Small warehouses, shops and workshops receive goods on pallets and need to put them on a first shelf or a work table. They have one person on the floor, no trained truck driver and no room for a ride-on truck. A dealer in handling equipment wants a walk-behind electric pallet stacker to sell to them. The operator walks behind it and steers by hand; travel and lift are powered.

It works indoors on flat concrete, at 0 to 40 °C. The dealer's mechanics service it on site with ordinary tools, so wearing parts must be common stock. It charges from a 230 V socket. It must stop by itself when the operator lets go, must not pin the operator against a wall, and must slow down when the forks are raised. ISO 3691-1 applies. The yearly volume is 800.

It enters 800 x 1200 mm pallets (EN 13698-1) from the 800 mm side. The two openings there are 227.5 mm wide and 100 mm high, on either side of a 145 mm centre block. No board crosses them at floor level.

| Target | Value |
|---|---|
| Load | 1500 kg, centred 600 mm from the fork face and up to 80 mm off the centreline |
| Fork height | 86 mm lowered, 1600 mm raised |
| Lift speed, laden | at least 80 mm/s |
| Travel speed, laden, level | at least 3 km/h |
| Ramp, laden | start, climb and hold on 3%, 4 m long |
| Work per charge | 25 pallets, each carried 30 m and lifted fully, with an empty return |
| Lifting rate | 5 full lifts in 10 minutes |
| Full recharge | within 12 h |
| Width, travelling straight | at most 950 mm |
| Length behind the fork face, parked | at most 750 mm |
| Height at any fork position | at most 2250 mm |
| Mass | at most 500 kg |
| Ground clearance | at least 20 mm |

# The design

**What keeps the truck from tipping**

The load's moment about the fork face is 1500 kg x 0.6 m = 900 kg m. A counterweight truck at the limits, 500 kg all placed 750 mm back, gives 375 kg m, so the load needs legs under it. Straddle legs outside the pallet, of the 120 mm section used here, make the truck 800 + 240 = 1040 mm wide before any play. That breaks the 950 mm limit. The legs therefore lie under the forks and enter the pallet with them.

This fixes the heights. The fork top is at 86 and its 5 mm deck ends at 81. The legs run from 26 to 76, which leaves 26 mm of ground clearance.

At the rear, one central wheel would make a triangular support, only 175 mm wide to each side at the load centre. I put the drive wheel 250 mm to the far side and a sprung castor 272 mm to the near side, which gives over 205 mm, on the near side once the castor's spring has reached its stop.

**Legs and load rollers**

The load puts 1500 x 1045/1225 = 1280 kg on the load rollers, and the truck adds about 120 kg. With the load 80 mm off centre, the near leg carries up to 11 kN, since the castor's spring takes only about 1.5 kN behind it. At the mast that is 11 kN x 860 mm = 9.5 kN m. A 120 x 50 box with a 10 mm wall sees about 245 MPa, in S355. A 5 mm wall would yield, at about 380 MPa.

Each leg ends in two 80 x 70 mm polyurethane rollers on a rocker, so both stay on the floor. Every roller runs on two 6204 bearings.

**Forks that swallow the legs**

Each fork is a folded 5 mm S355 channel, 160 mm wide. Alone, it would see about 460 MPa at the heel from half the load. Two 12 mm heel plates inside it bring that to 167 MPa, or about 230 MPa on the loaded side with the 80 mm offset. The leg still fits between them with 3 mm on each side.

**One mast stage and a doubled ram**

The height limit allows a single-stage mast. It stands 1990 mm high, and the load rest reaches 2047 mm at full lift. A telescopic mast would add rails and rollers for a saving nobody asks for.

A ram acting directly would need 1544 mm of stroke beneath a carriage that is only 503 mm high when lowered. Two leaf chains over pulleys halve the stroke to 772 mm and double the force: 2 x 1575 kg x 9.81 = 31 kN. On a 50 mm bore that is 158 bar, and the relief valve opens at 180. A 40 mm rod standing 855 mm out of its gland buckles at about 89 kN as a cantilever; a 30 mm rod would buckle at 28 kN. Each chain carries 7.7 kN and breaks at 44.5 kN.

The load's moment on the carriage is 10.3 kN m. Over a roller spacing of 320 mm it puts 16.1 kN on each of four track rollers, which is 780 MPa under the tread. The 80 mm offset can raise that to 22 kN and 910 MPa on the loaded side. It also puts 14.7 kN x 80/208 = 5.7 kN on the side rollers, or about 830 MPa. S355 rails settle under repeated rolling only up to 820 MPa. The uprights are therefore rolled mast channel in 25MnV with 450 MPa yield, good for 1040; the program lists 16MnCr5 as the nearest grade.

**Power for lift and travel**

The bought power pack delivers 5.9 l/min laden: 50 mm/s at the ram and 100 mm/s at the forks. A full lift takes 15 s, so five in ten minutes run the pump motor 12.7% of the time. It is rated for 15%.

The 750 W traction motor gives 3.4 N m. Through 24:1 at 90% that is 73 N m, or 695 N at the 210 mm wheel. Level rolling at 2% takes 1925 kg x 9.81 x 0.02 = 378 N. A 3% ramp takes 944 N, against 1900 N available for 10 s. The 8 N m brake holds about 1830 N, where the ramp pulls 566.

One pallet takes about 14 Wh to lift, 14 Wh to travel and 2 Wh for controls. Twenty-five take 750 Wh. Two 12 V, 70 Ah batteries hold 1680 Wh, so a heavy traction battery isn't needed.

**A handle that stops the truck**

Motor, brake and gearbox turn with the steering post, on a 6013 ball bearing, a thrust bearing and a bush. A gas spring returns the handle upright. A switch releases the brake only between 11 and 60 degrees of tilt. A pad on the handle head reverses the truck if it meets the operator. A steel sleeve below and a steel pin above carry the pull on the grips, so the throttle shaft turns freely.

Steering goes 90 degrees one way and 70 the other. Six leads follow it in a slack loop with 575 mm free: 90/0.575 = 157 degrees a metre, for leads rated at 180.

**Hands near the mast**

From about 990 mm up, a wire guard closes the rear of the mast. Below it, the roller plates pass the tie bar and the bulkhead with a 25 mm gap (ISO 13854). An optical sensor in the bulkhead limits travel to 1 km/h once the forks are about 260 mm up. It sits flush, 25 mm from the plates; an inductive switch would have to stand 3 mm from them, where a finger can be caught. Full speed is free only while the sensor sees a plate, so a dulled lens slows the truck. Dirt that throws its light back must never free full speed, and that must be tested.

**Making 800 a year**

Plates are laser-cut and, where needed, folded, which takes design changes without new tools. Legs, uprights and bars are sawn from stock, and round pieces are turned. Pivot seats are reamed after welding, because welding moves them. The hood, lower cover and handle shells are injection moulded in ABS, since they need close edges, bosses and windows on curved skins. Their moulds ask for draft, even walls and rounded inside corners.

Bearings, rollers, seals, chains, gearbox, motor, power pack, batteries, charger, controller and switches are bought.

**Assembly and service**

1. Weld and coat the chassis and carriage.
2. Fit load rollers and castor, then electrical panel and power pack.
3. Fit the drive from below and the steering head from above.
4. Lower the carriage into the mast and screw in the stops that keep it there.
5. Fit ram, pulleys and chains, then batteries, covers, guard and handle.

With the upper battery tray out, a socket reaches the lower battery's terminals from above. As the drive tyre wears, 2 mm shims come out above the castor.

**Check against the brief**

- Load 1500 kg, 80 mm off centre: stresses are below yield as worked above; to be tested. Fatigue of the welds at legs and fork heels isn't worked out yet, and must be before release.
- Fork height: met, 86 mm lowered and about 1610 raised. The limit switch cuts the pump before the mechanical stops, and as its range varies, it may cut about 20 mm before them. The stops therefore lie at 1630; at 1600 they would leave the forks up to 20 mm short.
- Lift speed: met, 100 mm/s.
- Travel speed: met, 2100 rpm / 24 x 0.66 m = 58 m/min, which is 3.5 km/h, over the 3 asked.
- Ramp: force and brake suffice; wheel grip to be tested.
- Work per charge: 750 of 1680 Wh; to be tested, as high current lowers the capacity.
- Lifting rate: met, 12.7% of a rated 15%.
- Recharge: from a 230 V socket, 70 Ah at 10 A is 7 h plus finishing; to be tested.
- Width: met, about 845 mm over the far grip.
- Length behind the fork face: met, about 670 mm.
- Height: met, 2047 mm.
- Mass: met, 425 kg.
- Ground clearance: met on new tyres only, 26 mm with the truck level, and about 21 mm under the near foot of the mast while the castor's spring is pressed to its stop and the truck leans. The castor's travel is 6 mm for this reason: with 12 mm the foot would sink 10 mm instead of 5, and miss by about 4. The 21 mm left must be measured under load, as the tyres give and wear, and grip and braking must be tested on uneven floors, where they may suffer. Once the drive tyre has lost 6 mm and all three castor shims are out, the foot stands 6 x 970/1225 = 5 mm lower: about 16 mm when leaning, a miss. Either the underside must rise or the drive wheel be changed sooner; this stays open.
- Pallet entry: met. The forks span 125 to 285 mm from the centreline, in openings from 72.5 to 300, and stand 86 mm high where 100 is free.
- ISO 3691-1, including stability, stopping on release, the safety pad and the slow-down with raised forks: to be tested.
- 800 a year: the processes suit it; not costed.
- 0 to 40 °C: not shown. Battery capacity and oil flow in the cold, and the motors' heat at 40 °C, have to be worked out and tried.
- Service: rollers, bearings, seals and chains are standard sizes. The ram's gland takes a hook spanner; I have yet to ask the dealer whether his mechanics carry one.

Some weak spots remain. The offset drive wheel makes the turn uneven: the body sweeps a radius of about 1440 mm one way and 1460 the other. The castor spring can let the near rear corner settle by about 7 mm, which sways a raised load; the stability test must cover that. Steering has no assistance, and I estimate 60 N m at standstill. The gas spring must lift a released handle from its lowest position, where the handle's 4.3 kg or so pull with about 16 N m. Its 700 N on a 35 mm arm give 24 N m, or 23 at 0 °C, where the gas pushes least; 550 N would leave under 2 N m there for friction. In return, the operator holds the handle halfway down against about 25 N. Steering and handle both need a trial with the first truck.

**Sway, a dirty sensor, a handle left down**

Four tests hold up the truck's release, because a failure can hurt someone: stability with the castor pressed to its stop, grip and braking on uneven floors, dirt on the optical sensor, and the return of a released handle at 0 °C.

design.py (build123d, millimetres) builds the pieces and their assembly, and ends with product, the parts list, where each made piece names the folder of its shop programs. Its other words: bodies: what moves as one, the first standing still; joins: how the copies of a body hold; joints: a tree, each at 0 in the pose drawn; stops: copies that meet at the end of a range; loops: pins that close a linkage; couples: gears, screws, belts and cables; followers: pushed along until they touch; rolls: how it runs on the floor; springs: their two ends; cables: drawn only; order: each copy with the way it comes from, and how far; show: about six seconds of the product at work; along: threaded on before the wire is fixed; carries: the load of its use; yearly: how many are made in a year; spec: the ratings, loads, sizes and flows of such a product; drives: what moves each axis; tools: tool points with their payload; unit: two parts of one bought reducer or screw. Part 1 of 5:

FILE: design.py
"""Walk-behind electric pallet stacker: 1500 kg at 600 mm, forks 86 to 1600 mm high."""

import functools
import math

from build123d import *


SIDES = (-1, 1)  # near side, far side
PAYLOAD = 1500
LOAD_CENTRE = 600
LIFT = 1544  # to the mast stops; the limit switch cuts the pump up to 20 before them
STROKE = LIFT / 2
CLEARANCE = 26  # under legs and forks
CLEAR = {3: 3.4, 4: 4.5, 5: 5.5, 6: 6.6, 8: 9, 10: 11, 14: 15}  # clearance holes
EDGE_BREAK = 0.4  # on cut edges that a hand meets, where the piece is too large to tumble
COUNTERSINK, RIVET_HOLE = 18, 3.2  # for ISO 10642 M8, and for 3 mm rivets

# Forks: 570 over both, for an 800 x 1200 pallet (EN 13698-1)
FORK_LENGTH, FORK_WIDTH, FORK_TOP, FORK_T, FORK_BEND = 1150, 160, 86, 5, 6
FORK_Y = 205
FORK_RISE, FORK_TAPER, TIP_BOTTOM = 950, 1020, 54  # the side walls rise between 950 and 1020
TIP_RADIUS, TIP_ANGLE, TIP_EDGE = 46, 21, 4
FLANGE_END = 985  # the folded flanges end here, and the rim of the nose is butt-welded to them
NOSE_RELIEF = 4  # at the end of each bend, filled by that weld
WINDOW_LENGTH, WINDOW_WIDTH, WINDOW_BULGE = 176, 78, 5
FORK_OUT = FORK_Y + FORK_WIDTH / 2
FORK_IN = FORK_Y - FORK_WIDTH / 2

# Legs and load rollers
LEG_WIDTH, LEG_HEIGHT, LEG_WALL, LEG_CORNER, LEG_END = 120, 50, 10, 12, 690
LEG_TOP = CLEARANCE + LEG_HEIGHT
ROLLER_X, ROLLER_D, ROLLER_WIDTH, ROLLER_OFFSET = 780, 80, 70, 44
PIVOT_Z, PIN_D, PIN_PLAY, PIVOT_HOLE = 62, 16, 0.06, 16
ROCKER_T, ROCKER_IN, ROCKER_TAIL, ROCKER_SWING = 8, 36, 98, 5.2
CHEEK_T, CHEEK_IN, CHEEK_END = 15, 44.5, 850
AXLE_END_D = 16
B6204 = (20, 47, 14)  # bore, outside, width

# Mast
MAST_REAR, MAST_FRONT, MAST_Y, MAST_TOP = -184, -86, 278, 1990
MAST_FLANGE, MAST_WALL = 43, 12.7
MAST_X, MAST_TOE, MAST_WEB = (MAST_REAR + MAST_FRONT) / 2, MAST_Y - MAST_FLANGE, MAST_Y - MAST_WALL
BASE_T = 12
BASE_TOP = LEG_TOP + BASE_T
BASE_FRONT, FOOT_REAR_Y, FOOT_FRONT_Y, FOOT_T, FOOT_BOTTOM, FOOT_EDGE = -80, 392, 322, 6, 30, 8
RIB_T = 12
ROLLER_WINDOW = (56, 35)  # the lower mast rollers dip into the base plate
GUSSET_T, GUSSET_Y, GUSSET_TOP = 10, 154, 250  # over the inner wall of each leg
BAND_Z, BAND_HEIGHT, BAND_T, BAND_REAR, BAND_NOSE, BAND_BEND = 1894, 90, 8, -230, -95, 10
STIFFENER_Z, STIFFENER_T, STIFFENER_WAIST = 1956, 8, 22
TIE_Z, TIE_HEIGHT, TIE_T, TIE_Y = 891, 55, 20, 270
ANCHOR_PLATE_T, ANCHOR_PLATE_Y, ANCHOR_PLATE_FRONT = 15, 100, -133
UBOLT_Z, UBOLT_D = 923, 8
MAST_STOP_T, MAST_STOP_NOSE, MAST_STOP_Y, MAST_STOP_SCREWS = 15, -147, (190, 260), [(-204, 201), (-204, 249)]
LIMIT_AT, LIMIT_PITCH, LIMIT_SIZE, LIMIT_SLOT = (-200, 220), 16, (24, 20), 4  # width, height; the slots set the gap
CREEP_AT, CREEP_D, CREEP_LENGTH = (220, 267), 18, 50  # sees the far roller plate until the forks are 260 high
SENSOR_GAP = 3  # of the limit switch, which is assured to 6.5 (IEC 60947-5-2)
CLIP_AT, CLIP_Z, GROMMET_AT, GROMMET_HOLE = (-188, 238), (1080, 1450, 1800), (140, 740), 10  # the limit switch's lead

# Wire guard
WIRE_D, WIRE_COUNT, WIRE_PITCH, WIRE_BEND = 3, 45, 19.8, 6
GUARD_X, GUARD_Y, GUARD_TIP, GUARD_BOTTOM = -221, 250, -187, 992
GUARD_ROD, ROD_PITCH, ROD_COUNT, ROD_OVER = (3, 6), 82, 5, 4  # flat wire, a seat for each weld
TAB_Z = [GUARD_BOTTOM + (k + 0.5) * WIRE_PITCH for k in (1, 20, 39)]
TAB_X, TAB_T, TAB_HEIGHT, TAB_LENGTH = -202, 6, 28, 30
LUG_T, LUG_WIDTH, LUG_HEIGHT = 2, 22, 30

# Body
BODY_Y, BODY_REAR, BODY_CORNER, BODY_T, BODY_BEND = 397, -572, 110, 5, 6
BODY_BOTTOM, SKIRT_TOP, WALL_TOP, WALL_CORNER = 34, 248, 772, 50
WALL_EDGE_LOW, WALL_EDGE_TOP = -343, -336  # rear edge of the side walls
BULKHEAD_T, BULKHEAD_Y, RETURN_Y = 6, 290, 270
BULKHEAD_REAR = MAST_REAR - BULKHEAD_T
BODY_FRONT = BULKHEAD_REAR - BODY_T
DECK_T, HOSE_X, HOSE_HOLE = 10, -345, 30
PARTITION_Y, PARTITION_T, PARTITION_REAR, PARTITION_TOP = -106, 5, -366, 782
PARTITION_SLOT_AT, PARTITION_SLOT, FUSE_AT = (-280, 742), (100, 44), (-283, 640)
CONSOLE_T = 5
CONSOLE_TOP = PARTITION_TOP + CONSOLE_T
COVER_TAB = (47, 22, 6)  # length, height, thickness
HOOD_SCREW = (-351, 424)
COVER_SCREW_Y, HOOD_BACK_AT = (-150, 60), (-72, 715)
PLATE_AT, PLATE_SIZE, PLATE_RIVETS, PLATE_T = (-273, 668), (120, 80), (110, 70), 1
INLET_AT, INLET_CUT, INLET_SCREWS = (-268, 690), (27.5, 32), 40  # IEC 60320 C14

# Covers
COVER_WALL, COVER_GAP, SEAM_GAP, COVER_DRAFT, COVER_EDGE = 4, 0.8, 1.5, 0.6, 16
COVER_PULL = 3  # both covers leave their moulds leaning back, so that the steel shuts at an angle along their upright edges
COVER_BLEND, POD_BLEND = 2, 5  # inside corners; the other skin has one wall more
COVER_HOLE, COVER_SLEEVE, COVER_SEAT = 8, (6.2, 7.9, 4), 4.1  # a screw clamps the wall on its tab, then seats on the sleeve
SEAM_Z, HOOD_TOP, POD_TOP, POD_RISE = 412, 800, 830, 48
HOOD_REAR = [(-366, HOOD_TOP), (-392, 620), (-404, SEAM_Z)]
POD_BASE, POD_CROWN = (-360, -206, -150, 384), (-326, -210, -85, 340)  # x0, x1, y0, y1
DRUM_OPENING, OPENING_D, OPENING_DRAFT = 548, 234, COVER_PULL + 2  # the hood's opening for the steering drum: its top, and its width at the seam
BULGE = [(SEAM_Z, -446, 106), (480, -446, 104), (DRUM_OPENING, -445, 101), (640, -437, 91), (720, -417, 75), (780, -384, 54), (810, -346, 35), (824, -310, 18)]  # z, x, radius
STOP_AT, STOP_WINDOW = (-274, -203), 90
STOP_SCREWS, STOP_TRAVEL, STOP_STUDS = 44, 8, 32
METER_AT, METER_D, KEY_AT, KEY_D, KEY_HOLE = (-268, 20), 52, (-268, 120), 22, 22.5
RAMP = [(-402, 450), (-406, 385, 70), (-500, 325, 200), (-600, 300)]
PLATFORM_Y, PLATFORM_HOLE = 120, 98

# Batteries and electrical panel
BATTERY = (168, 260, 211)
TRAY_T, TRAY_HEIGHT, TRAY_PLAY, TRAY_Z = 3, 18, 2.5, (SKIRT_TOP, 510)  # for cases to 2 mm over size
TRAY_FLANGE, TRAY_EAR, TRAY_EAR_WIDTH, TRAY_SCREW = 200, 106, 20, (-97.5, 116)
TRAY_PAD = (120, 10)  # 4 mm foam on each flange, pressed to the play
FRAME_T, FRAME_BAR, FRAME_ROOM, LINK_X, LINK_NOTCH = 6, 20, 20, -222, (20, 16)  # under the upper tray, with room round each terminal
BATTERY_X, BATTERY_Y = (wall - size / 2 - TRAY_PLAY - TRAY_T for wall, size in zip((BODY_FRONT, PARTITION_Y), BATTERY))
TERMINAL_Y, TERMINAL_HEIGHT, TERMINAL_D, BOOT = 100, 14, 22, (28, 23, 3)  # the boot: diameter, height, wall
TRUNK_D, TRUNK_RISE = 11, 12  # 35 mm2 leads, and their height over a battery
CLAMP_Y, CLAMP_WIDTH, CLAMP_REACH, CLAMP_RISE, CLAMP_T, CLAMP_PITCH = -251, 36, 50, 38, 3, 18
CLAMP_SCREW, CLAMP_SLOT = 24, 4  # above the battery
PANEL_Y, PANEL_Z, PANEL_T, PANEL_SPACER = (158, 380), (285, 760), 4, 10
PANEL_X = BULKHEAD_REAR - PANEL_SPACER - PANEL_T
PANEL_SCREWS = [(y, z) for y in (172, 228) for z in (297, 746)]
SMALL_FUSE, CHARGE_FUSE_AT = (16, 36, 16), (-338, 615)
ARM_AT, ARM_WIDTH, ARM_REACH, ARM_RISE, ARM_T, ARM_SCREW, ARM_PITCH, ARM_TIP = (250, 721), 28, 192, 30, 3, 20, 14, (22, 46)  # carries the loop of leads to the steering
LOOP_X, LOOP_BOTTOM, LOOP_BEND = -325, 460, 55  # 575 mm lie free between its two clamps: 160 degrees of twist a metre at full lock
BUNDLE_D, GUIDE_D, CLAMP_Z = 16, 20, (545, 599)  # the six leads are clamped on the far wall and on the steering, and turn freely in the guide
P_CLIPS, CLIP_BAND, CLIP_LINER = {16: (14.5, 7, 294), 20: (15.5, 8, 299)}, (12, 0.8), (14.4, 1.5)  # reach to the screw, run and arc of the liner; widths and thicknesses
CLIP_PAD, LEAD_POST, LEAD_POST_FOOT = (50, 24, 8), (44, 54, 3), (92, 30)
UNITS = {  # y, z, width, length, height of what is screwed to the panel
    "charger": (215, 415, 100, 170, 55),
    "controller": (325, 400, 90, 130, 45),
    "contactor": (330, 560, 50, 60, 55),
    "horn": (288, 700, 56, 56, 28),
    "control fuse": (280, 590, *SMALL_FUSE),
    "traction fuse": (257, 570, 20, 50, 20),
}
FUSE, UNIT_FOOT, UNIT_EAR, UNIT_STUD, EARTH_AT = (32, 84, 24), 3, 8, 10, (356, 650)
BOARD_AT, BOARD_SIZE, BOARD_SCREWS, BOARD_T, BOARD_STANDOFF = (205, 630), (100, 76), (90, 66), 1.6, 8
SOCKETS = {  # on the interlock board
    "valve": (-34, -30), "pump": (-23, -30), "meter": (-10, -30), "creep": (7, -30), "key": (27, -30), "harness": (42, 0), "controller": (-42, 0),
    "charger": (-32, 30), "tiller switch": (-17, 30), "limit": (-3, 30), "horn": (9, 30), "supply": (27, 30),
}

# Power pack: two M10 holes at 82 centres
PACK_Y, PACK_Z, PACK_BOLTS = 24, 547, 82
TANK, BLOCK, PUMP_MOTOR = (133, 240, 238), (135, 130, 38), (112, 170)
TANK_NECK, PUMP_SCREWS, PUMP_FOOT, VALVE_X, VALVE_D = 110, (108, 104), 8, -90, 20

# Carriage
HOOP_WIDTH, HOOP_T, HOOP_Y, HOOP_TOP, HOOP_KNEE, HOOP_CORNER, HOOP_BEND, HEEL_ROUND = 55, 5, 338, 503, 268, 42, 8, 45
FACE_T, FACE_TOP, LOWER_BAR_T = 15, 210, 12
BAR_HEIGHT, BAR_Y = 40, 250
HEEL_T, HEEL_END, FILLER_LENGTH, BRIDGE_T, BRIDGE_REAR = 12, 660, 200, 15, -72
BRIDGE_Z = FORK_TOP - FORK_T
SHELF_Z, SHELF_T, SHELF_LUG, SHELF_PLAY = 185, 15, 22, 1
FINGER_GAP = 25  # between the roller plates and the tie bar and bulkhead that they pass (ISO 13854)
CARRIER_T, CARRIER_OUT, CARRIER_REAR = 15, 228, MAST_REAR + FINGER_GAP  # the roller plates
STOP_BLOCK = (30, 15, 40)  # inside each roller plate, flush with its rear edge
MAST_ROLLER_Z, MAST_ROLLER_Y = (114, 434), 234.5  # as far apart as legs and mast top allow
# 16.1 kN on each roller and 780 MPa under its cylindrical tread; the mast steel, of 450 MPa yield, shakes down to 1040
TRACK_ROLLER, STUB_SHOULDER, STUB_SPIGOT, STUB_WELD = (35, 72, 29), 44, 30, 5  # bore, outside, width
# A rated load 100 mm off centre puts 7.1 kN on two side rollers, and 930 MPa on the webs
SIDE_ROLLER, SIDE_HEAD, SIDE_STUD, SIDE_THREAD = (16, 35, 18), (26, 19.5), 32.5, 17  # stud, outside, width
SIDE_LUG, SIDE_LUG_X, SIDE_INSET, SIDE_PLAY = (35, 36, 20), -138, 56, 0.3  # the eccentric studs are set to the mast's width before the carriage goes in

# Ram and chains
RAM_X, RAM_BORE, RAM_D, ROD_D = -118, 50, 60, 40
RAM_SPIGOT, PORT_Z, PORT_D, BARREL_Z, PISTON_Z = 20, 106, 16, 140, 152
WELD_LAND, WELD_GAP, WELD_ANGLE = 1, 2, 30  # V groove between base and barrel, backed by the spigot (ISO 9692-1)
PORT_FACE, PORT_THREAD, PORT_PASSAGE, RAM_RISER = (24, 3), 14, 8, (10, PISTON_Z - PORT_Z + 5)
RAM_SUMP = (36, 2)  # lets the oil under the seated piston
PISTON_LENGTH, STUD_D, STUD_LENGTH, PISTON_THREAD, ROD_THREAD = 138, 20, 26, 30, 32
PISTON_TOP = PISTON_Z + PISTON_LENGTH
BARREL_TOP = PISTON_TOP + STROKE
GLAND_D, GLAND_Z, GLAND_TOP = 74, 1028, 1087
GLAND_BUSH, WIPER = (40, 44, 16), (40, 48, 5)
SEAL, SEAL_Z, SEAL_LEAD, GUIDE_RING, GUIDE_RING_Z = (40, 50, 7), 8, 3, (47, 50, 10), (26, 118)
VENT_Z, VENT_D = BARREL_TOP + 2, 3
SPANNER_HOLE, HOOK_Z, HOOK_ANGLES, PISTON_PCD = (6, 6), 1075, (90, 180), 28  # for pin spanners, DIN 1810 B and DIN 3116
ROD_SOCKET, ROD_PILOT, ROD_LEAD = (12, 8), (12.2, 10), (37, 4)  # for a 12 mm hexagon key, and its pilot; the cone that opens the wiper
HEAD_Z, CHAIN_Y = 1169.5, 70  # the crosshead's axis
CROSSHEAD_SIDE, CROSSHEAD_CORNER, CROSSHEAD_HALF = 50, 3, 50
ROD_SPIGOT, ROD_SEAT, CROSSHEAD_FLAT, CROSSHEAD_SPOT = 25, 7, 14.5, 18
ROD_TOP = HEAD_Z - ROD_SEAT
NUP2204, INNER_SEAL, OUTER_SEAL = (20, 47, 18), (28, 40, 7), (20, 47, 7)  # packed with grease between two DIN 3760 seals
CHAIN_PITCH, CHAIN_PLATE, CHAIN_LEAF, CHAIN_WIDTH, CHAIN_PIN = 12.7, 12.07, 2.08, 19.6, 5.1  # leaf chain LH0844, 4 x 4 lacing, ISO 4347; 7.7 kN on each
WRAP_LINKS, HANG_LINKS, END_LINKS = 9, 7, 2
PULLEY_D, PULLEY_WIDTH, PULLEY_GROOVE, PULLEY_TREAD = 76, 36, 22, 5 * CHAIN_PITCH  # the tread to ISO 4347
ANCHOR_D, ANCHOR_HEAD, ANCHOR_TAIL, ANCHOR_NECK, ANCHOR_TOP, ANCHOR_PIN = 14, 26, 54, 28, 53, 47  # for chains of 99 links
ANCHOR_SLOT, ANCHOR_SLOT_PITCH, ANCHOR_SLOT_DEPTH = 4.6, 8.47, 13  # clevis for the inner link of LH0844, ISO 4347
SPLIT_PIN, SPLIT_PIN_AT, TAIL_PIN, TAIL_PIN_AT, ANCHOR_WASHER = 1.2, 26.7, 3.2, 48, (15, 28, 2.5)  # through the chain's pin, and below nut and lock nut

# Drive and steering
DRIVE_X, DRIVE_Y, WHEEL_D, WHEEL_WIDTH, GEAR_RATIO = -445, 250, 210, 70, 24
FIRST_STAGE, LAYSHAFT_Y, LAYSHAFT_D, LAY_GEAR_D, PINION_D = 4, -50, 16, 80, 19  # spur stage, then the bevel stage
WHEEL_PCD, WHEEL_BOLTS = 76, 5
POST_Z, POST_FLANGE, POST_FLANGE_T, POST_TOP = 232, 118, 15, 319.5
POST_BORE, PILOT_PLAY, PILOT_LENGTH = 22, 0.03, 10  # gearbox and motor pilot in the two ends of this one bore
POST_PCD, POST_TOP_PCD, POST_THREAD, POST_SHIM, POST_DOWEL, DOWEL_PLAY = 96, 44, 21, (60, 75, 1), (8, 20), 0.05
B6013, B6013_Z, B51112, B51112_Z, POST_BUSH = (65, 100, 18), 254, (60, 85, 17), 273, (60, 65, 25)
HOUSING_D, HOUSING_FLANGE, HOUSING_FLANGE_T, HOUSING_SPIGOT, HOUSING_PCD, HOUSING_TOP = 116, 180, 14, 132, 154, 316
NIPPLE_Z, NIPPLE_THREAD, NIPPLE_DEPTH = 280, 8, 18
TURRET_R, TURRET_T, TURRET_LUG, TURRET_LUG_WIDTH = 92, 15, 122, 20  # the steering head plate
TURRET_RECESS, TURRET_HOLE, MOTOR_SEAT = 3, 24, (20, 0.5)  # recess and seats are milled after welding
TURRET_Z = POST_TOP - TURRET_RECESS
TURRET_TOP = TURRET_Z + TURRET_T
STEER, STOP_D, STOP_R = (-90, 70), 25, 113  # across the body the lowered grips stay 100 mm from the hood, a hand's gap (ISO 13854)
MOTOR_D, MOTOR_TOP, MOTOR_PCD, MOTOR_FOOT, MOTOR_SHAFT = 120, 510, 140, 10, 15
MOTOR_FLAT = 6.5  # from the axis, at both ends of the shaft
BRAKE_D, BRAKE_HEIGHT, BRAKE_PCD = 103, 43, 90
DRUM_T, DRUM_TOP, DRUM_GAP, DRUM_SCREWS = 2, 544, 24, (50, 140, 220, 310)  # gap and screws in degrees
DRUM_R = TURRET_R + 0.25
DRUM_THREAD, DRUM_NOTCH = 10, (8, 17)  # the notch for the lug: half its angle, height
CASTOR_Y, CASTOR_D, CASTOR_WIDTH, CASTOR_TRAIL = -272, 115, 55, 35
CASTOR_PLATE, CASTOR_BOLTS, CASTOR_SHIM_T, CASTOR_SHIMS = (110, 135, 6), (80, 105), 2, 3  # a shim comes out for each 2 mm of tread that the drive wheel loses
CASTOR_HEIGHT = SKIRT_TOP - DECK_T - CASTOR_SHIMS * CASTOR_SHIM_T
CASTOR_PIVOT, CASTOR_SWING, CASTOR_STOP_ARM = (45, -135), 4.2, 35  # the wheel rises 6 mm
CASTOR_SPRING_X, CASTOR_SPRING_Z, CASTOR_SPRING_D = -46, (-107, -32), (33.5, 48.5)

# Tiller
TILT_AT, TILT = (-542, 470), 70
EAR_T, EAR_OUT, EAR_BUSH = 10, 24, (16, 18, 12)
EAR_FOOT, EAR_BLOCK_T, EAR_BLOCK_TOP = (DRIVE_X - 88, DRIVE_X - 62), 20, 436
CLEVIS_T, CLEVIS_TOP = 5, 702
TUBE, TUBE_WALL, TUBE_CORNER, TUBE_PLAY = (40, 50), 2.5, 5, 0.2
NECK_AT, LEAN, TUBE_FROM, TUBE_TO = (-585, 950), 2, -310, 90  # the head's origin on the tube, which leans forward
SPRING_ARM, SPRING_ANGLE, SPRING_PIN, SPRING_TOP = 40, 135, 8, (-5, -230)
GAS_LENGTH, GAS_STROKE, GAS_BODY, GAS_EYE = 285, 100, 142, 20  # the gas spring
SENSOR_ARM, SENSOR_ANGLE, LOW_ZONE, LOW_ZONE_WIDTH = 26, -70, 76, 14  # the notch lies over the switch from 60 degrees of tilt
HEAD_OUTLINE = [(-36, 6, 13), (36, 6, 13), (44, 78, 90), (8, 243, 14), (-76, 216, 14), (-91, 132, 30), (-70, 80, 40)]
HEAD_HALF, HEAD_WALL, HEAD_EDGE, HEAD_DRAFT = 36, 3, 10, 1.5
HEAD_BLEND, BOSS_BLEND, SHUT_OFF = 2, 1, 3.5  # inside corners between walls, and at the roots of bosses; the lean of each window's sides
WING_ROOT, WING_ROOT_AT = [(-52, 59, 10), (36, 59, 10), (-8, 147, 14), (-52, 147, 10)], 28
WING_TIP, WING_TIP_AT = [(-50, 61.5, 7), (-16, 61.5, 7), (-27, 83.5, 7), (-50, 83.5, 7)], 118
ROCKERS_AT, ROCKER_HOLE = (62, 86), 12
HORN_CAP, HORN_CUT, BUTTON_HOLE = (42, 56), (16, 20), 16  # the horn button sits in the middle of the front face
PANEL_RECESS, PANEL_RECESS_DEPTH = [(-84, 186), (-50, 204, 4), (-36, 204, 4), (-40, 240), (-84, 240)], 1  # in each side, under the belly pad
SHELL_SCREWS, SCREW_WELL = [(27.5, 46), (-6, 214), (-60, 194), (-30, 24)], (9.6, 0.8)  # the well in the far shell: diameter, corner radius
GRIP_AT, GRIP_SPAN, GRIP_TILT, GRIP_D, CORE_D, CORE_WALL = (-5, 42), 140, 6, 30, 16, 3
SLEEVE_D, GRIP_SCREW, GRIP_SCREW_AT, GRIP_ACCESS = 24, 4, 13, 5
GRIP_PIN, HOLDER_T, HOLDER_EYE, HOLDER_NECK, HOLDER_FOOT = (10, 60), 10, 16, (10, 20), 26  # the upper ends of the grips sit on this pin
GRIP_KNEE, GRIP_APEX, GRIP_SHOULDER, GRIP_DROP, GRIP_SWEEP, GRIP_BEND = 140, 204, 100, 18, 44, 42
PADDLE_FROM, PADDLE_WIDTH, PADDLE_SEAT, PADDLE_AIM, THROTTLE = 36.4, 24, 21, 105, 25
PADDLE_R, PADDLE_WAIST, PADDLE_RECESS = 27, 20.5, 34
PADDLE_TIP, PADDLE_VALLEY, PADDLE_BEND, PADDLE_T = (37, 33), 13.5, 26, 4  # the wing, seen along the shaft
PADDLE_REACH, PADDLE_DIP, PADDLE_LOBE = 42, 28, 13  # and from above
SHAFT_D, SHAFT_WALL, SHAFT_FLAT, SHAFT_HALF = 25, 2.5, 1, 60.5
SHAFT_WINDOW, WINDOW_PLAY = 5.7, 0.6  # the window ends this far from the axis
SEAT_AT, SENSOR_D, SENSOR_SCREWS = 25, 46, 58  # throttle sensor and board stand on bosses
TILLER_BOARD_AT, TILLER_BOARD_SIZE, TILLER_BOARD_SCREWS = (-58, 134), (28, 60), 51
PLUG_PITCH = 2  # JST PH
TILLER_SOCKETS = {  # on the tiller board
    "harness": (7, 8), "throttle": (7, -11), "horn": (-7, -18), "belly": (-7, -7), "near rockers": (-7, 5), "far rockers": (-7, 15),
}
BELLY_ROWS = [(3.5, 100, 62), (10, 97, 59), (17, 81, 48), (22, 48, 26)]  # height, length, width
BELLY_TRAVEL, BELLY_STEM, BELLY_SEAT, BELLY_RIB = 3, 8, 8, (2.4, 16)  # the switch's plunger, and the rib that lies on it
BELLY_PIN, BELLY_PIN_X, BELLY_PIN_Z, BELLY_SWING, BELLY_LOST = (4, 40), (30, -30), -6, 3, 3.2  # hinge pin and stop pin, whose holes are 3.2 larger
BELLY_LUG_Y, BELLY_LUG_T, BELLY_LUG_WIDTHS, BELLY_LUG_END, BELLY_SLOT = 12.4, 3.4, (11, 15), -11.5, 14.2


# ---------------------------------------------------------------- drawing aids


def polar(radius, angle, centre=(0, 0)):
    return (centre[0] + radius * math.cos(math.radians(angle)), centre[1] + radius * math.sin(math.radians(angle)))


def circle_of(diameter, count, start=0):
    return [polar(diameter / 2, start + 360 * k / count) for k in range(count)]


def corners_of(length, width, centre=(0, 0)):
    return [(centre[0] + a * length / 2, centre[1] + b * width / 2) for a in SIDES for b in SIDES]


def contour(points, closed=True):
    """Lines through points (u, v); a third number rounds that corner."""
    return rounded([Vector(p[0], p[1]) for p in points], [p[2] if len(p) > 2 else 0 for p in points], closed)


def bent(points, radius):
    """The centre line of a rod or tube through points in space."""
    return Wire(rounded([Vector(p) for p in points], [0, *[radius] * (len(points) - 2), 0], False))


def rounded(spots, radii, closed):
    stops = []
    for k, (here, radius) in enumerate(zip(spots, radii)):
        if radius <= 0:
            stops.append((here, None, here))
            continue
        back, on = (spots[k - 1] - here).normalized(), (spots[(k + 1) % len(spots)] - here).normalized()
        half = math.radians(back.get_angle(on)) / 2
        reach, bulge = radius / math.tan(half), radius / math.sin(half) - radius
        stops.append((here + back * reach, here + (back + on).normalized() * bulge, here + on * reach))
    edges = []
    for k, (start, middle, end) in enumerate(stops):
        if middle is not None:
            edges.append(Edge.make_three_point_arc(start, middle, end))
        following = stops[(k + 1) % len(stops)][0]
        if (closed or k < len(stops) - 1) and (following - end).length > 1e-6:
            edges.append(Edge.make_line(end, following))
    return edges


def outline(points):
    """The face inside a contour, looking up."""
    area = sum(a[0] * b[1] - a[1] * b[0] for a, b in zip(points, [*points[1:], points[0]]))
    return Face(Wire(contour(points if area > 0 else points[::-1])))


def shifted(points, by, closed=True):
    """The contour moved to its left, with radii to suit."""
    spots, moved = [Vector(p[0], p[1]) for p in points], []
    for k, here in enumerate(spots):
        came = (here - spots[k - 1]).normalized() if closed or k else None
        goes = (spots[(k + 1) % len(spots)] - here).normalized() if closed or k < len(spots) - 1 else came
        came = goes if came is None else came
        left = Vector(-came.Y - goes.Y, came.X + goes.X) / (1 + came.dot(goes))
        radius = points[k][2] - by * math.copysign(1, came.cross(goes).Z) if len(points[k]) > 2 else 0
        moved.append((here.X + left.X * by, here.Y + left.Y * by, radius))
    return moved


def strip(points, thickness):
    """Section of a folded sheet: points give one skin, and the metal lies to their left."""
    return outline([*points, *shifted(points, thickness, closed=False)[::-1]])


def frame(origin, z=(0, 0, 1), x=None):
    """A place with its z, and if given its x, along these directions."""
    return (Plane(origin, z_dir=z) if x is None else Plane(origin, x_dir=x, z_dir=z)).location


def upright(y, thickness, x=0, z=0):
    """The place of a plate that is drawn in side view, centred on y."""
    return frame((x, y + thickness / 2, z), (0, -1, 0), (1, 0, 0))


def across(x, y=0, z=0):
    """The place of a plate that is drawn in front view, with its rear face at x."""
    return frame((x, y, z), (1, 0, 0), (0, 1, 0))


def chamfered(steps, start=1.0, end=1.0, bore=False):
    """A turned skin (diameter, z) from steps (diameter, from, to), chamfered at both ends."""
    points, way = [(d, z) for d, *span in steps for z in span], 2 if bore else -2
    (d0, z0), (d1, z1) = points[0], points[-1]
    first = [(d0 + way * start, z0), (d0, z0 + start)] if start else [points[0]]
    last = [(d1, z1 - end), (d1 + way * end, z1)] if end else [points[-1]]
    return [*first, *points[1:-1], *last]


def lathe_section(outer, inner=(), grooves=(), recesses=()):
    """Half section on Plane.XZ between two skins (diameter, z), less outer grooves and inner recesses (diameter, from, to)."""
    inner = inner or [(0, outer[0][1]), (0, outer[-1][1])]
    most = max(d for d, _ in outer)
    with BuildSketch(Plane.XZ) as section:
        add(outline([(d / 2, z) for d, z in [*outer, *inner[::-1]]]))
        for (d, z0, z1), far in [*((g, most) for g in grooves), *((g, 0) for g in recesses)]:
            add(outline([(d / 2, z0), (far, z0), (far, z1), (d / 2, z1)]), mode=Mode.SUBTRACT)
    return section.sketch


def drill(at, diameter, depth, point=True):
    """The room that a drill takes along -z of a place; its point lies beyond the depth."""
    tip = diameter * 0.3 if point else 0
    return at * Solid.revolve(Plane.XZ * outline([(0, 0), (0, -depth - tip), (diameter / 2, -depth), (diameter / 2, 0)]), 360, Axis.Z)


def tapped(at, size, pitch, depth):
    """A blind thread, and the tap drill three pitches beyond it."""
    return [drill(at, size, depth, point=False), drill(at, round(size - pitch, 1), depth + 3 * pitch)]


def cut_edges(sheet, thickness):
    """Where the cut faces of a sheet meet its two skins, but for round holes."""

    def square(edge):
        a, b = (face.normal_at(edge @ 0.5) for face in sheet.faces() if edge in face.edges())
        return abs(a.dot(b)) < 0.1

    return [edge for edge in sheet.edges() if not edge.is_closed and abs(edge.length - thickness) > 0.01 and square(edge)]


def broken(blank, thickness):
    """A laser-cut piece with its edges broken."""
    with BuildPart() as piece:
        add(blank)
        chamfer(cut_edges(piece.part, thickness), EDGE_BREAK)
    return piece.part


def circlip_groove(shaft, z):
    """DIN 471 groove (diameter, from, to) that starts at z."""
    groove, thick = CIRCLIPS[shaft][:2]
    return (groove, z, z + thick + 0.1)


def pin_profile(half, d=PIN_D):
    """A pin with a circlip outside each of two faces at +-half."""
    groove = circlip_groove(d, half)
    return dict(outer=chamfered([(d - PIN_PLAY, -half - 4, half + 4)]), grooves=[(groove[0], -groove[2], -half), groove])


# ---------------------------------------------------------------- places worked out from the sizes

CIRCLIPS = {8: (7.6, 0.8, 1.5, 3.2), 16: (15.2, 1, 2.2, 3.7), 20: (19, 1.2, 2.6, 4), 25: (23.9, 1.2, 3, 4.4)}  # DIN 471: groove, thickness, width, lug
BORE_CLIP = (49.5, 1.75, 4.4)  # DIN 472 for 47: groove, thickness, width
DRIVE = Location((DRIVE_X, DRIVE_Y, 0))
NECK = upright(DRIVE_Y, 0, *NECK_AT) * Rot(0, 0, -LEAN)  # head pieces: x forward, y up the tube, z to the near side
SPRING_LOW = polar(SPRING_ARM, 90 + SPRING_ANGLE, TILT_AT)
SPRING_HIGH = ((NECK * Pos(*SPRING_TOP)).position.X, (NECK * Pos(*SPRING_TOP)).position.Z)
SPRING_LENGTH = math.dist(SPRING_LOW, SPRING_HIGH)
SENSOR_AT = polar(SENSOR_ARM, 90 + SENSOR_ANGLE, TILT_AT)
THROTTLE_AT = polar(GRIP_SPAN, 90 + GRIP_TILT, GRIP_AT)
THROTTLE_AXIS = Location(THROTTLE_AT, PADDLE_AIM)
GRIP_SEATS = [frame((*GRIP_AT, 0), (0, 0, 1), (*polar(1, GRIP_TILT), 0)) * frame((0, 0, 0), (s, 0, 0), (0, 0, -s)) for s in SIDES]
GRIP_SCREWS = [frame((-TUBE[0] / 2, GRIP_AT[1], -s * GRIP_SCREW_AT), (-1, 0, 0)) for s in SIDES]
GRIP_REACH = TUBE[0] / 2 + GRIP_AT[0]  # from the back of the tube to the cores' axis
HEAD_CORNERS = [Vector(*p[:2]) for p in HEAD_OUTLINE]
HORN, BELLY = (frame((a + b) / 2, Vector(0, 0, 1).cross(a - b), a - b) for a, b in (HEAD_CORNERS[2:4], HEAD_CORNERS[3:5]))
STOP_ANGLES = [lock + math.copysign(math.degrees(math.asin((TURRET_LUG_WIDTH + STOP_D) / 2 / STOP_R)), lock) for lock in STEER]
BATTERY_TOPS = [z + TRAY_T + BATTERY[2] for z in TRAY_Z]
TRAY_SCREWS = [(BATTERY_X + TRAY_SCREW[0], BATTERY_Y + s * TRAY_SCREW[1]) for s in SIDES]
CASTOR_HOLES = corners_of(*CASTOR_BOLTS, (DRIVE_X, CASTOR_Y))
CLAMP_SCREWS = [(CLAMP_Y + s * CLAMP_PITCH / 2, top + CLAMP_SCREW) for top in BATTERY_TOPS for s in SIDES]
UNIT_SCREWS = [(y, z + s * (length / 2 + UNIT_EAR)) for y, z, _, length, _ in UNITS.values() for s in SIDES]
BOARD_POSTS = corners_of(*BOARD_SCREWS[::-1], BOARD_AT)
WRAP_R = (PULLEY_TREAD + CHAIN_PLATE) / 2 + 0.02
WRAP_STEP = 2 * math.degrees(math.asin(CHAIN_PITCH / 2 / WRAP_R))
WRAP_PINS = [polar(WRAP_R, 90 + (k - WRAP_LINKS / 2) * WRAP_STEP) for k in range(WRAP_LINKS + 1)]
CHAIN_R, WRAP_RISE = WRAP_PINS[0]
ANCHORS = [(RAM_X + way * CHAIN_R, s * CHAIN_Y, z) for way, z in ((-1, TIE_Z + ANCHOR_PLATE_T), (1, SHELF_Z + SHELF_T)) for s in SIDES]
FUSE_SCREWS = [(x, z + s * (size[1] / 2 + UNIT_EAR)) for (x, z), size in ((FUSE_AT, FUSE), (CHARGE_FUSE_AT, SMALL_FUSE)) for s in SIDES]
ARM_SCREWS = [(ARM_AT[0] + s * ARM_PITCH / 2, ARM_AT[1] + ARM_SCREW) for s in SIDES]
GEARBOX_SCREWS = circle_of(POST_PCD, 6, -30)[:5]  # the sixth place lies over the layshaft; the gap clocks the gearbox
POST_DOWEL_AT, *POST_SCREWS = circle_of(POST_TOP_PCD, 6, 30)  # the dowel clocks the head
MOTOR_FEET = circle_of(MOTOR_PCD, 4, 45)
BRAKE_SCREWS = circle_of(BRAKE_PCD, 3, 90)  # the last two also hold the lead post
CLIP_RISE = {d: d / 2 + CLIP_LINER[1] + CLIP_BAND[1] for d in P_CLIPS}  # from a clip's seat to the middle of its leads
GUIDE_X = (DRIVE_X + LOOP_X) / 2
GUIDE_HOLE = (GUIDE_X - PANEL_X, P_CLIPS[GUIDE_D][0])
LEAD_POST_HOLE = frame((P_CLIPS[BUNDLE_D][0], -CLIP_RISE[BUNDLE_D], CLAMP_Z[1] - MOTOR_TOP - BRAKE_HEIGHT), (0, 1, 0))
SIDE_ROLLER_Y, SIDE_ROLLER_Z = MAST_WEB - SIDE_PLAY - SIDE_ROLLER[1] / 2, (MAST_ROLLER_Z[0] + SIDE_INSET, MAST_ROLLER_Z[1] - SIDE_INSET)
SIDE_LUG_HOLE = (SIDE_ROLLER_Y - CARRIER_OUT - SIDE_LUG[0] / 2, 0)
ROCKER_SEATS = [(s * ROLLER_OFFSET, ROLLER_D / 2 - PIVOT_Z) for s in SIDES]
LIMIT_SCREWS = [(LIMIT_AT[0] + s * LIMIT_PITCH / 2, LIMIT_AT[1]) for s in SIDES]
MAST_STOP_HOLES = [(x, s * y) for s in SIDES for x, y in MAST_STOP_SCREWS]
STOP_BLOCK_TOP = STIFFENER_Z - MAST_STOP_T - LIFT
HOOD_SLOPE = (Vector(HOOD_REAR[0][0], 0, HOOD_REAR[0][1]) - Vector(HOOD_REAR[1][0], 0, HOOD_REAR[1][1])).normalized()
HOOD_BACK = frame(Vector(HOOD_REAR[0][0], HOOD_BACK_AT[0], HOOD_TOP) + HOOD_SLOPE * (HOOD_BACK_AT[1] - HOOD_TOP) / HOOD_SLOPE.Z, HOOD_SLOPE.cross(Vector(0, 1, 0)), (0, -1, 0))
BACK_TAB = HOOD_BACK * Pos(0, 0, -COVER_WALL - COVER_TAB[2])
UBOLT_Y = (RAM_D + UBOLT_D) / 2
TIP_CENTRE = FORK_LENGTH - TIP_RADIUS
TIP_APEX = TIP_CENTRE + TIP_RADIUS / math.sin(math.radians(TIP_ANGLE))
NOSE_X = TIP_APEX - FORK_WIDTH / 2 / math.tan(math.radians(TIP_ANGLE))
NOSE = [(NOSE_X, -FORK_WIDTH / 2, FORK_BEND + FORK_T), (TIP_APEX, 0, TIP_RADIUS), (NOSE_X, FORK_WIDTH / 2, FORK_BEND + FORK_T)]
UNDER_NOSE = [(FORK_RISE, CLEARANCE), (FORK_LENGTH + 1, CLEARANCE), (FORK_LENGTH + 1, TIP_BOTTOM), (FORK_TAPER, TIP_BOTTOM)]
FOOT_LINE = [(BULKHEAD_REAR, FOOT_REAR_Y), (BASE_FRONT, FOOT_FRONT_Y, 14)]

# Turned pieces: skins as (diameter, z), grooves as (diameter, from, to)
ROCKER_OUT = ROCKER_IN + ROCKER_T
ROLLER_AXLE = dict(outer=chamfered([(AXLE_END_D + 0.04, -ROCKER_OUT, -ROCKER_IN), (B6204[0] - 0.02, -ROCKER_IN, ROCKER_IN), (AXLE_END_D + 0.04, ROCKER_IN, ROCKER_OUT)], 0.8, 0.8))
ROCKER_PIN = pin_profile(CHEEK_IN + CHEEK_T + 0.3)
TILLER_PIN = pin_profile(TUBE[1] / 2 + CLEVIS_T + 0.3)
SPRING_AXLE = pin_profile(TUBE[1] / 2 + CLEVIS_T + 0.3, SPRING_PIN)
PADDLE_CLIP = circlip_groove(SHAFT_D, PADDLE_FROM + PADDLE_SEAT + 0.1)
THROTTLE_SHAFT = dict(
    outer=chamfered([(SHAFT_D, -SHAFT_HALF, SHAFT_HALF)], 0.5, 0.5),
    inner=chamfered([(SHAFT_D - 2 * SHAFT_WALL, -SHAFT_HALF, SHAFT_HALF)], 0, 0),
    grooves=[(PADDLE_CLIP[0], -PADDLE_CLIP[2], -PADDLE_CLIP[1]), PADDLE_CLIP],
)
STUB_COLLAR = MAST_ROLLER_Y - CARRIER_OUT
STUB_BACK, STUB_END = -STUB_COLLAR - CARRIER_T, TRACK_ROLLER[2] - 1
STUB_AXLE = dict(outer=chamfered([(STUB_SPIGOT - 0.1, STUB_BACK, -STUB_COLLAR), (STUB_SHOULDER, -STUB_COLLAR, 0), (TRACK_ROLLER[0] + 0.02, 0, STUB_END)], STUB_WELD))
WELD_ROOT = RAM_BORE + 2 * WELD_LAND
WELD_BEVEL = (RAM_D - WELD_ROOT) / 2 * math.tan(math.radians(WELD_ANGLE))
RAM_BASE = dict(outer=chamfered([(RAM_SPIGOT, LEG_TOP + 2, BASE_TOP), (RAM_D, BASE_TOP, BARREL_Z - WELD_GAP - WELD_BEVEL), (WELD_ROOT, BARREL_Z - WELD_GAP, BARREL_Z), (RAM_BORE - 0.1, BARREL_Z, PISTON_Z)]))
BARREL = dict(outer=chamfered([(WELD_ROOT, BARREL_Z), (RAM_D, BARREL_Z + WELD_BEVEL, BARREL_TOP)], 0, 1.2), inner=[(RAM_BORE, BARREL_Z), (RAM_BORE, BARREL_TOP - SEAL_LEAD), (RAM_BORE + 2, BARREL_TOP)])
GLAND_RELIEF = 6
GLAND = dict(
    outer=chamfered([(GLAND_D, GLAND_Z, GLAND_TOP)]),
    inner=chamfered([(RAM_D, GLAND_Z, BARREL_TOP), (ROD_D + 0.6, BARREL_TOP, GLAND_TOP - WIPER[2] - GLAND_BUSH[2]), (GLAND_BUSH[1], GLAND_TOP - WIPER[2] - GLAND_BUSH[2], GLAND_TOP - WIPER[2]), (WIPER[1], GLAND_TOP - WIPER[2], GLAND_TOP)], 0, 0.5, bore=True),
    recesses=[(RAM_D + 1, BARREL_TOP - GLAND_RELIEF, BARREL_TOP)],
)
PISTON = dict(
    outer=chamfered([(RAM_BORE - 0.3, 0, PISTON_LENGTH)]),
    grooves=[(SEAL[0], SEAL_Z, SEAL_Z + SEAL[2] + 1), *((GUIDE_RING[0], z, z + GUIDE_RING[2] + 0.2) for z in GUIDE_RING_Z)],
)
ROD_SHOULDER = HEAD_Z - CROSSHEAD_SIDE / 2 - 2
ROD_LAND = ROD_SHOULDER - ROD_LEAD[1]
ROD = dict(
    outer=chamfered([(STUD_D, PISTON_TOP - STUD_LENGTH, PISTON_TOP), (ROD_D - 0.08, PISTON_TOP, ROD_LAND), (ROD_LEAD[0], ROD_SHOULDER), (ROD_SPIGOT - 0.1, ROD_SHOULDER, ROD_TOP)], 1.2, 1),
    grooves=[(STUD_D - 2.4, PISTON_TOP - 4, PISTON_TOP)],
)
JOURNAL = (CHAIN_Y - NUP2204[2] / 2, CHAIN_Y + NUP2204[2] / 2)
CROSSHEAD_END = CHAIN_Y + PULLEY_WIDTH / 2 + 0.5
CROSSHEAD_SWING = 1.44 * CROSSHEAD_SIDE  # clears the corners of the square bar
CROSSHEAD_ARM = [(CROSSHEAD_SWING, CROSSHEAD_HALF), (INNER_SEAL[0], CROSSHEAD_HALF, JOURNAL[0] - 1.5), (INNER_SEAL[0] - 1.5, JOURNAL[0]), (NUP2204[0] + 0.01, JOURNAL[0], CROSSHEAD_END)]
CROSSHEAD = dict(
    outer=chamfered([*((d, *(-z for z in span[::-1])) for d, *span in CROSSHEAD_ARM[::-1]), *CROSSHEAD_ARM], 0.8, 0.8),
    grooves=[(CIRCLIPS[20][0], -circlip_groove(20, JOURNAL[1])[2], -JOURNAL[1]), circlip_groove(20, JOURNAL[1])],
)
PULLEY_SEATS = [(INNER_SEAL[1], -PULLEY_WIDTH / 2, -NUP2204[2] / 2), (NUP2204[1] - 0.02, -NUP2204[2] / 2, PULLEY_WIDTH / 2)]
PULLEY = dict(
    outer=chamfered([(PULLEY_D, -PULLEY_WIDTH / 2, PULLEY_WIDTH / 2)], 0.8, 0.8),
    inner=chamfered(PULLEY_SEATS, 0.8, 0.8, bore=True),
    grooves=[(PULLEY_TREAD, -PULLEY_GROOVE / 2, PULLEY_GROOVE / 2)],
    recesses=[(BORE_CLIP[0], NUP2204[2] / 2, NUP2204[2] / 2 + BORE_CLIP[1] + 0.1)],
)
ANCHOR = dict(outer=chamfered([(ANCHOR_D, -ANCHOR_TAIL, ANCHOR_NECK), (ANCHOR_HEAD, ANCHOR_NECK, ANCHOR_TOP)], 1.5, 1), grooves=[(11.2, ANCHOR_NECK - 5, ANCHOR_NECK)])
B6013_TOP = B6013_Z + B6013[2]
POST = dict(
    outer=chamfered([(POST_FLANGE, POST_Z, POST_Z + POST_FLANGE_T), (74, POST_Z + POST_FLANGE_T, B6013_Z), (B6013[0] - 0.01, B6013_Z, B6013_TOP - 0.5), (B51112[0] - 0.04, B6013_TOP - 0.5, POST_TOP)]),
    inner=chamfered([(POST_BORE, POST_Z, POST_TOP)], 0, 0.5, bore=True),
)
BUSH_Z = B51112_Z + B51112[2]
HOUSING = dict(
    outer=chamfered([(HOUSING_SPIGOT, SKIRT_TOP - 5, SKIRT_TOP), (HOUSING_FLANGE, SKIRT_TOP, SKIRT_TOP + HOUSING_FLANGE_T), (HOUSING_D, SKIRT_TOP + HOUSING_FLANGE_T, HOUSING_TOP)]),
    inner=chamfered([(POST_FLANGE + 4, SKIRT_TOP - 5, SKIRT_TOP + 2), (B6013[1] - 0.02, SKIRT_TOP + 2, B6013_TOP), (B51112[1] + 1, B6013_TOP, BUSH_Z), (POST_BUSH[1], BUSH_Z, HOUSING_TOP)], 0, 1, bore=True),
)
WIRE_PATH = [(GUARD_TIP, -GUARD_Y, 0), (GUARD_X, -GUARD_Y, 0), (GUARD_X, GUARD_Y, 0), (GUARD_TIP, GUARD_Y, 0)]
GUARD_ROD_LENGTH = (WIRE_COUNT - 1) * WIRE_PITCH + 2 * ROD_OVER


# ---------------------------------------------------------------- chassis


def body_shell_blank():
    """Side walls and skirt in one sheet, returned at the front behind the bulkhead."""
    bend = BODY_BEND + BODY_T
    plan = [(BODY_FRONT + BODY_T, RETURN_Y), (BODY_FRONT + BODY_T, BODY_Y, bend), (BODY_REAR, BODY_Y, BODY_CORNER), (BODY_REAR, -BODY_Y, BODY_CORNER), (BODY_FRONT + BODY_T, -BODY_Y, bend), (BODY_FRONT + BODY_T, -RETURN_Y)]
    with BuildPart() as shell:
        with BuildSketch(Plane.XY.offset(BODY_BOTTOM)):
            add(strip(plan, BODY_T))
        extrude(amount=WALL_TOP - BODY_BOTTOM)
        with BuildSketch(Plane.XZ):
            add(outline([(BODY_REAR - 1, BODY_BOTTOM), (0, BODY_BOTTOM), (0, WALL_TOP), (WALL_EDGE_TOP, WALL_TOP, WALL_CORNER), (WALL_EDGE_LOW, SKIRT_TOP), (BODY_REAR - 1, SKIRT_TOP)]))
        extrude(amount=BODY_Y + 1, both=True, mode=Mode.INTERSECT)
        with BuildSketch(Plane.XZ.offset(BODY_Y)):
            with Locations(*corners_of(*PLATE_RIVETS, PLATE_AT)):
                Circle(RIVET_HOLE / 2)
        extrude(amount=-BODY_T, mode=Mode.SUBTRACT)
        with BuildSketch(Plane.XZ.offset(-BODY_Y)):
            with Locations(INLET_AT):
                RectangleRounded(*INLET_CUT, 2)
                with GridLocations(INLET_SCREWS, 0, 2, 1):
                    Circle(1.5)
        extrude(amount=BODY_T, mode=Mode.SUBTRACT)
    return shell.part


def make_body_shell():
    return broken(body_shell_blank(), BODY_T)


def bulkhead_blank():
    with BuildPart() as plate:
        with BuildSketch():
            add(outline([(-BULKHEAD_Y, CLEARANCE), (BULKHEAD_Y, CLEARANCE), (BULKHEAD_Y, WALL_TOP), (-BULKHEAD_Y, WALL_TOP)]))
            with Locations((0, PORT_Z)):
                Circle(HOSE_HOLE / 2, mode=Mode.SUBTRACT)
            with Locations(*[(PACK_Y + s * PACK_BOLTS / 2, PACK_Z) for s in SIDES]):
                Circle(CLEAR[10] / 2, mode=Mode.SUBTRACT)
            with Locations(GROMMET_AT):
                Circle(GROMMET_HOLE / 2, mode=Mode.SUBTRACT)
            for holes, size in ((CLAMP_SCREWS, 5), (PANEL_SCREWS, 6), ([CREEP_AT], CREEP_D)):
                with Locations(*holes):
                    Circle(size / 2, mode=Mode.SUBTRACT)
        extrude(amount=BULKHEAD_T)
    return plate.part


def make_bulkhead():
    return broken(bulkhead_blank(), BULKHEAD_T)

def make_deck():
    """Carries the drive, the castor and the lower battery"""
    y, rear, corner = BODY_Y - BODY_T, BODY_REAR + BODY_T, BODY_CORNER - BODY_T
    half = [(rear, -y, corner), (BODY_FRONT - 10, -y), (BODY_FRONT, -y + 10), (BODY_FRONT, -RETURN_Y + 1), (BULKHEAD_REAR, -RETURN_Y + 1)]
    with BuildPart() as deck:
        with BuildSketch():
            add(outline([*half, *[(p[0], -p[1], *p[2:]) for p in half[::-1]]]))
            with Locations((DRIVE_X, DRIVE_Y)):
                Circle(HOUSING_SPIGOT / 2 + 0.25, mode=Mode.SUBTRACT)
                with Locations(*circle_of(HOUSING_PCD, 6)):
                    Circle(5, mode=Mode.SUBTRACT)
            with Locations((HOSE_X, 0)):
                Circle(HOSE_HOLE / 2, mode=Mode.SUBTRACT)
            for holes, size in ((CASTOR_HOLES, 10), (TRAY_SCREWS, 6)):
                with Locations(*holes):
                    Circle(size / 2, mode=Mode.SUBTRACT)
        extrude(amount=DECK_T)
    return deck.part


def make_partition():
    """Between batteries and power pack; the nose on its rear edge takes the hood's upper tab"""
    nose = [(p.X, p.Z) for p in (BACK_TAB.position + HOOD_SLOPE * s * (COVER_TAB[1] / 2 + 5) for s in (1, -1))]
    with BuildPart() as plate:
        with BuildSketch():
            add(outline([(PARTITION_REAR, SKIRT_TOP), (BULKHEAD_REAR, SKIRT_TOP), (BULKHEAD_REAR, WALL_TOP - 4), (BULKHEAD_REAR - 22, WALL_TOP - 4), (BULKHEAD_REAR - 22, PARTITION_TOP), (PARTITION_REAR + 30, PARTITION_TOP), *nose, (PARTITION_REAR, nose[1][1] - 10)]))
            with Locations(PARTITION_SLOT_AT):
                SlotOverall(*PARTITION_SLOT, mode=Mode.SUBTRACT)
            with Locations(*FUSE_SCREWS):
                Circle(2, mode=Mode.SUBTRACT)
        extrude(amount=PARTITION_T)
    return plate.part


def make_console():
    """Carries the stop switch under the window of the hood."""
    x, y, half = *STOP_AT, STOP_WINDOW / 2 + 12
    with BuildPart() as plate:
        with BuildSketch():
            add(outline([(x - half, y - half, 10), (x + half, y - half, 10), (x + half, PARTITION_Y + 20, 10), (x - half, PARTITION_Y + 20, 10)]))
            with Locations(STOP_AT):
                Circle(11.25, mode=Mode.SUBTRACT)  # 22 mm panel hole, IEC 60947-5-1
                with GridLocations(0, STOP_SCREWS, 1, 2):
                    Circle(CLEAR[5] / 2, mode=Mode.SUBTRACT)
        extrude(amount=CONSOLE_T)
    return plate.part


def make_battery_tray():
    """Four flanges round a battery, open at the corners, and two ears for its screws"""
    x, y = (size / 2 + TRAY_PLAY + TRAY_T for size in BATTERY[:2])
    with BuildPart() as tray:
        for plane, half, length in ((Plane.XZ, x, TRAY_FLANGE / 2), (Plane.YZ, y, x - 10)):
            with BuildSketch(plane):
                add(strip([(-half, TRAY_HEIGHT), (-half, 0, 2 * TRAY_T), (half, 0, 2 * TRAY_T), (half, TRAY_HEIGHT)], TRAY_T))
            extrude(amount=length, both=True)
        with BuildSketch():
            with Locations(*[(-TRAY_EAR, s * TRAY_SCREW[1]) for s in SIDES]):
                RectangleRounded(TRAY_EAR / 2, TRAY_EAR_WIDTH, 4, align=(Align.MIN, Align.CENTER))
            with Locations(*[(TRAY_SCREW[0], s * TRAY_SCREW[1]) for s in SIDES]):
                Circle(CLEAR[6] / 2, mode=Mode.SUBTRACT)
        extrude(amount=TRAY_T)
    return tray.part


def make_tray_frame():
    """Carries the upper tray; with that tray out, a socket reaches the lower battery's terminals from above"""
    wall, rear, pad_front = BODY_T - BODY_Y, BATTERY_X - TRAY_EAR, TRAY_SCREWS[0][0] + 10
    near, far = (BATTERY_Y + s * (TERMINAL_Y + FRAME_ROOM) for s in SIDES)
    near_pad, far_pad = (y - s * 8 for (_, y), s in zip(TRAY_SCREWS, SIDES))
    inner, step, notch = BODY_FRONT - FRAME_BAR, wall + LINK_NOTCH[1], [LINK_X + s * LINK_NOTCH[0] / 2 for s in SIDES]
    outside = [(rear, step, 4), (WALL_EDGE_LOW - 8, step), (WALL_EDGE_LOW + 8, wall), (notch[0], wall), (notch[0], step, 6), (notch[1], step, 6), (notch[1], wall), (BODY_FRONT - 8, wall), (BODY_FRONT, wall + 8), (BODY_FRONT, PARTITION_Y), (rear, PARTITION_Y, 4)]
    inside = [(rear, far_pad, 4), (pad_front, far_pad), (pad_front + 12, far), (inner, far, 10), (inner, near, 10), (pad_front + 12, near), (pad_front, near_pad), (rear, near_pad, 4)]
    with BuildPart() as plate:
        with BuildSketch():
            add(outline([*outside, *inside]))
            with Locations(*TRAY_SCREWS):
                Circle(3, mode=Mode.SUBTRACT)
        extrude(amount=FRAME_T)
    return plate.part


def make_cable_arm():
    """Its tip carries the guide at the crown of the loop"""
    with BuildPart() as arm:
        with BuildSketch(Plane.XZ):
            add(strip([(ARM_TIP[0] - ARM_REACH, 0), (0, 0, 2 * ARM_T), (0, ARM_RISE)], ARM_T))
        extrude(amount=ARM_WIDTH / 2, both=True)
        with BuildSketch():
            with Locations((-ARM_REACH, 0)):
                RectangleRounded(*ARM_TIP, 5, align=(Align.MIN, Align.CENTER))
            with Locations(GUIDE_HOLE):
                Circle(2.5, mode=Mode.SUBTRACT)
        extrude(amount=ARM_T)
        with BuildSketch(Plane.YZ):
            with Locations(*[(s * ARM_PITCH / 2, ARM_SCREW) for s in SIDES]):
                Circle(CLEAR[4] / 2)
        extrude(amount=-ARM_T, mode=Mode.SUBTRACT)
    return arm.part


def make_clip_pad():
    """Welded inside the far wall, for the clamp at the fixed end of the loop"""
    with BuildPart() as plate:
        with BuildSketch():
            RectangleRounded(*CLIP_PAD[:2], 3)
            Circle(2.5, mode=Mode.SUBTRACT)
        extrude(amount=CLIP_PAD[2])
    return plate.part


def make_battery_clamp():
    """Slides down on a battery and holds it in its tray"""
    with BuildPart() as clamp:
        with BuildSketch(Plane.XZ):
            add(strip([(-CLAMP_REACH, 0), (0, 0, 2 * CLAMP_T), (0, CLAMP_RISE)], CLAMP_T))
        extrude(amount=CLAMP_WIDTH / 2, both=True)
        with BuildSketch(Plane.YZ):
            with Locations(*[(s * CLAMP_PITCH / 2, CLAMP_SCREW) for s in SIDES]):
                SlotCenterToCenter(CLAMP_SLOT, CLEAR[5], rotation=90)
        extrude(amount=-CLAMP_T, mode=Mode.SUBTRACT)
    return clamp.part


def make_cover_tab():
    length, height, thickness = COVER_TAB
    with BuildPart() as tab:
        with BuildSketch():
            with Locations((length / 2 - height / 2, 0)):
                Rectangle(length, height)
            Circle(3, mode=Mode.SUBTRACT)
        extrude(amount=thickness)
    return tab.part


def make_castor_shim():
    """Sets the castor's height"""
    with BuildPart() as shim:
        with BuildSketch():
            RectangleRounded(*CASTOR_PLATE[:2], 10)
            with Locations(*corners_of(*CASTOR_BOLTS)):
                Circle(CLEAR[10] / 2, mode=Mode.SUBTRACT)
        extrude(amount=CASTOR_SHIM_T)
    return shim.part


def make_steering_stop():
    with BuildPart() as post:
        with BuildSketch():
            Circle(STOP_D / 2)
        extrude(amount=TURRET_TOP - SKIRT_TOP)
    return post.part


def make_rating_plate():
    with BuildPart() as plate:
        with BuildSketch():
            RectangleRounded(*PLATE_SIZE, 3)
            with Locations(*corners_of(*PLATE_RIVETS)):
                Circle(RIVET_HOLE / 2, mode=Mode.SUBTRACT)
        extrude(amount=PLATE_T)
    return plate.part


def base_plate_blank():
    half = [(MAST_REAR, BULKHEAD_Y + 1), (BULKHEAD_REAR, BULKHEAD_Y + 1), *FOOT_LINE]
    with BuildPart() as plate:
        with BuildSketch():
            add(outline([*half, *[(p[0], -p[1], *p[2:]) for p in half[::-1]]]))
            with Locations((RAM_X, 0)):
                Circle(RAM_SPIGOT / 2 + 0.25, mode=Mode.SUBTRACT)
            with Locations(*[(MAST_X, s * (MAST_WEB - ROLLER_WINDOW[1] / 2)) for s in SIDES]):
                RectangleRounded(*ROLLER_WINDOW, 4, mode=Mode.SUBTRACT)
        extrude(amount=BASE_T)
    return plate.part


def make_base_plate():
    """Lies across the legs; its ends are the tops of the side feet, rounded along their slant."""
    rear, front = (Vector(*p[:2], BASE_T) for p in FOOT_LINE)
    with BuildPart() as plate:
        add(broken(base_plate_blank(), BASE_T))
        with BuildSketch(Plane((rear + front) / 2, x_dir=(0, 0, -1), z_dir=rear - front)):
            Rectangle(FOOT_EDGE, FOOT_EDGE, align=Align.MIN)
            with Locations((FOOT_EDGE, FOOT_EDGE)):
                Circle(FOOT_EDGE, mode=Mode.SUBTRACT)
        edge = extrude(amount=(rear - front).length, both=True, mode=Mode.SUBTRACT)
        mirror(edge, Plane.XZ, mode=Mode.SUBTRACT)
    return plate.part


def make_foot_wall():
    start = (Vector(*FOOT_LINE[0]) + (Vector(*FOOT_LINE[1][:2]) - Vector(*FOOT_LINE[0])).normalized() * 4)
    with BuildPart() as wall:
        with BuildSketch():
            add(strip([(BASE_FRONT, FORK_Y + LEG_WIDTH / 2), FOOT_LINE[1], (start.X, start.Y)], FOOT_T))
        extrude(amount=(LEG_TOP - FOOT_BOTTOM) / 2, both=True)
    return wall.part


def make_base_rib():
    """Between the legs, under the ram"""
    with BuildPart() as rib:
        with BuildSketch():
            Rectangle(RIB_T, LEG_HEIGHT)
        extrude(amount=FORK_Y - LEG_WIDTH / 2, both=True)
    return rib.part
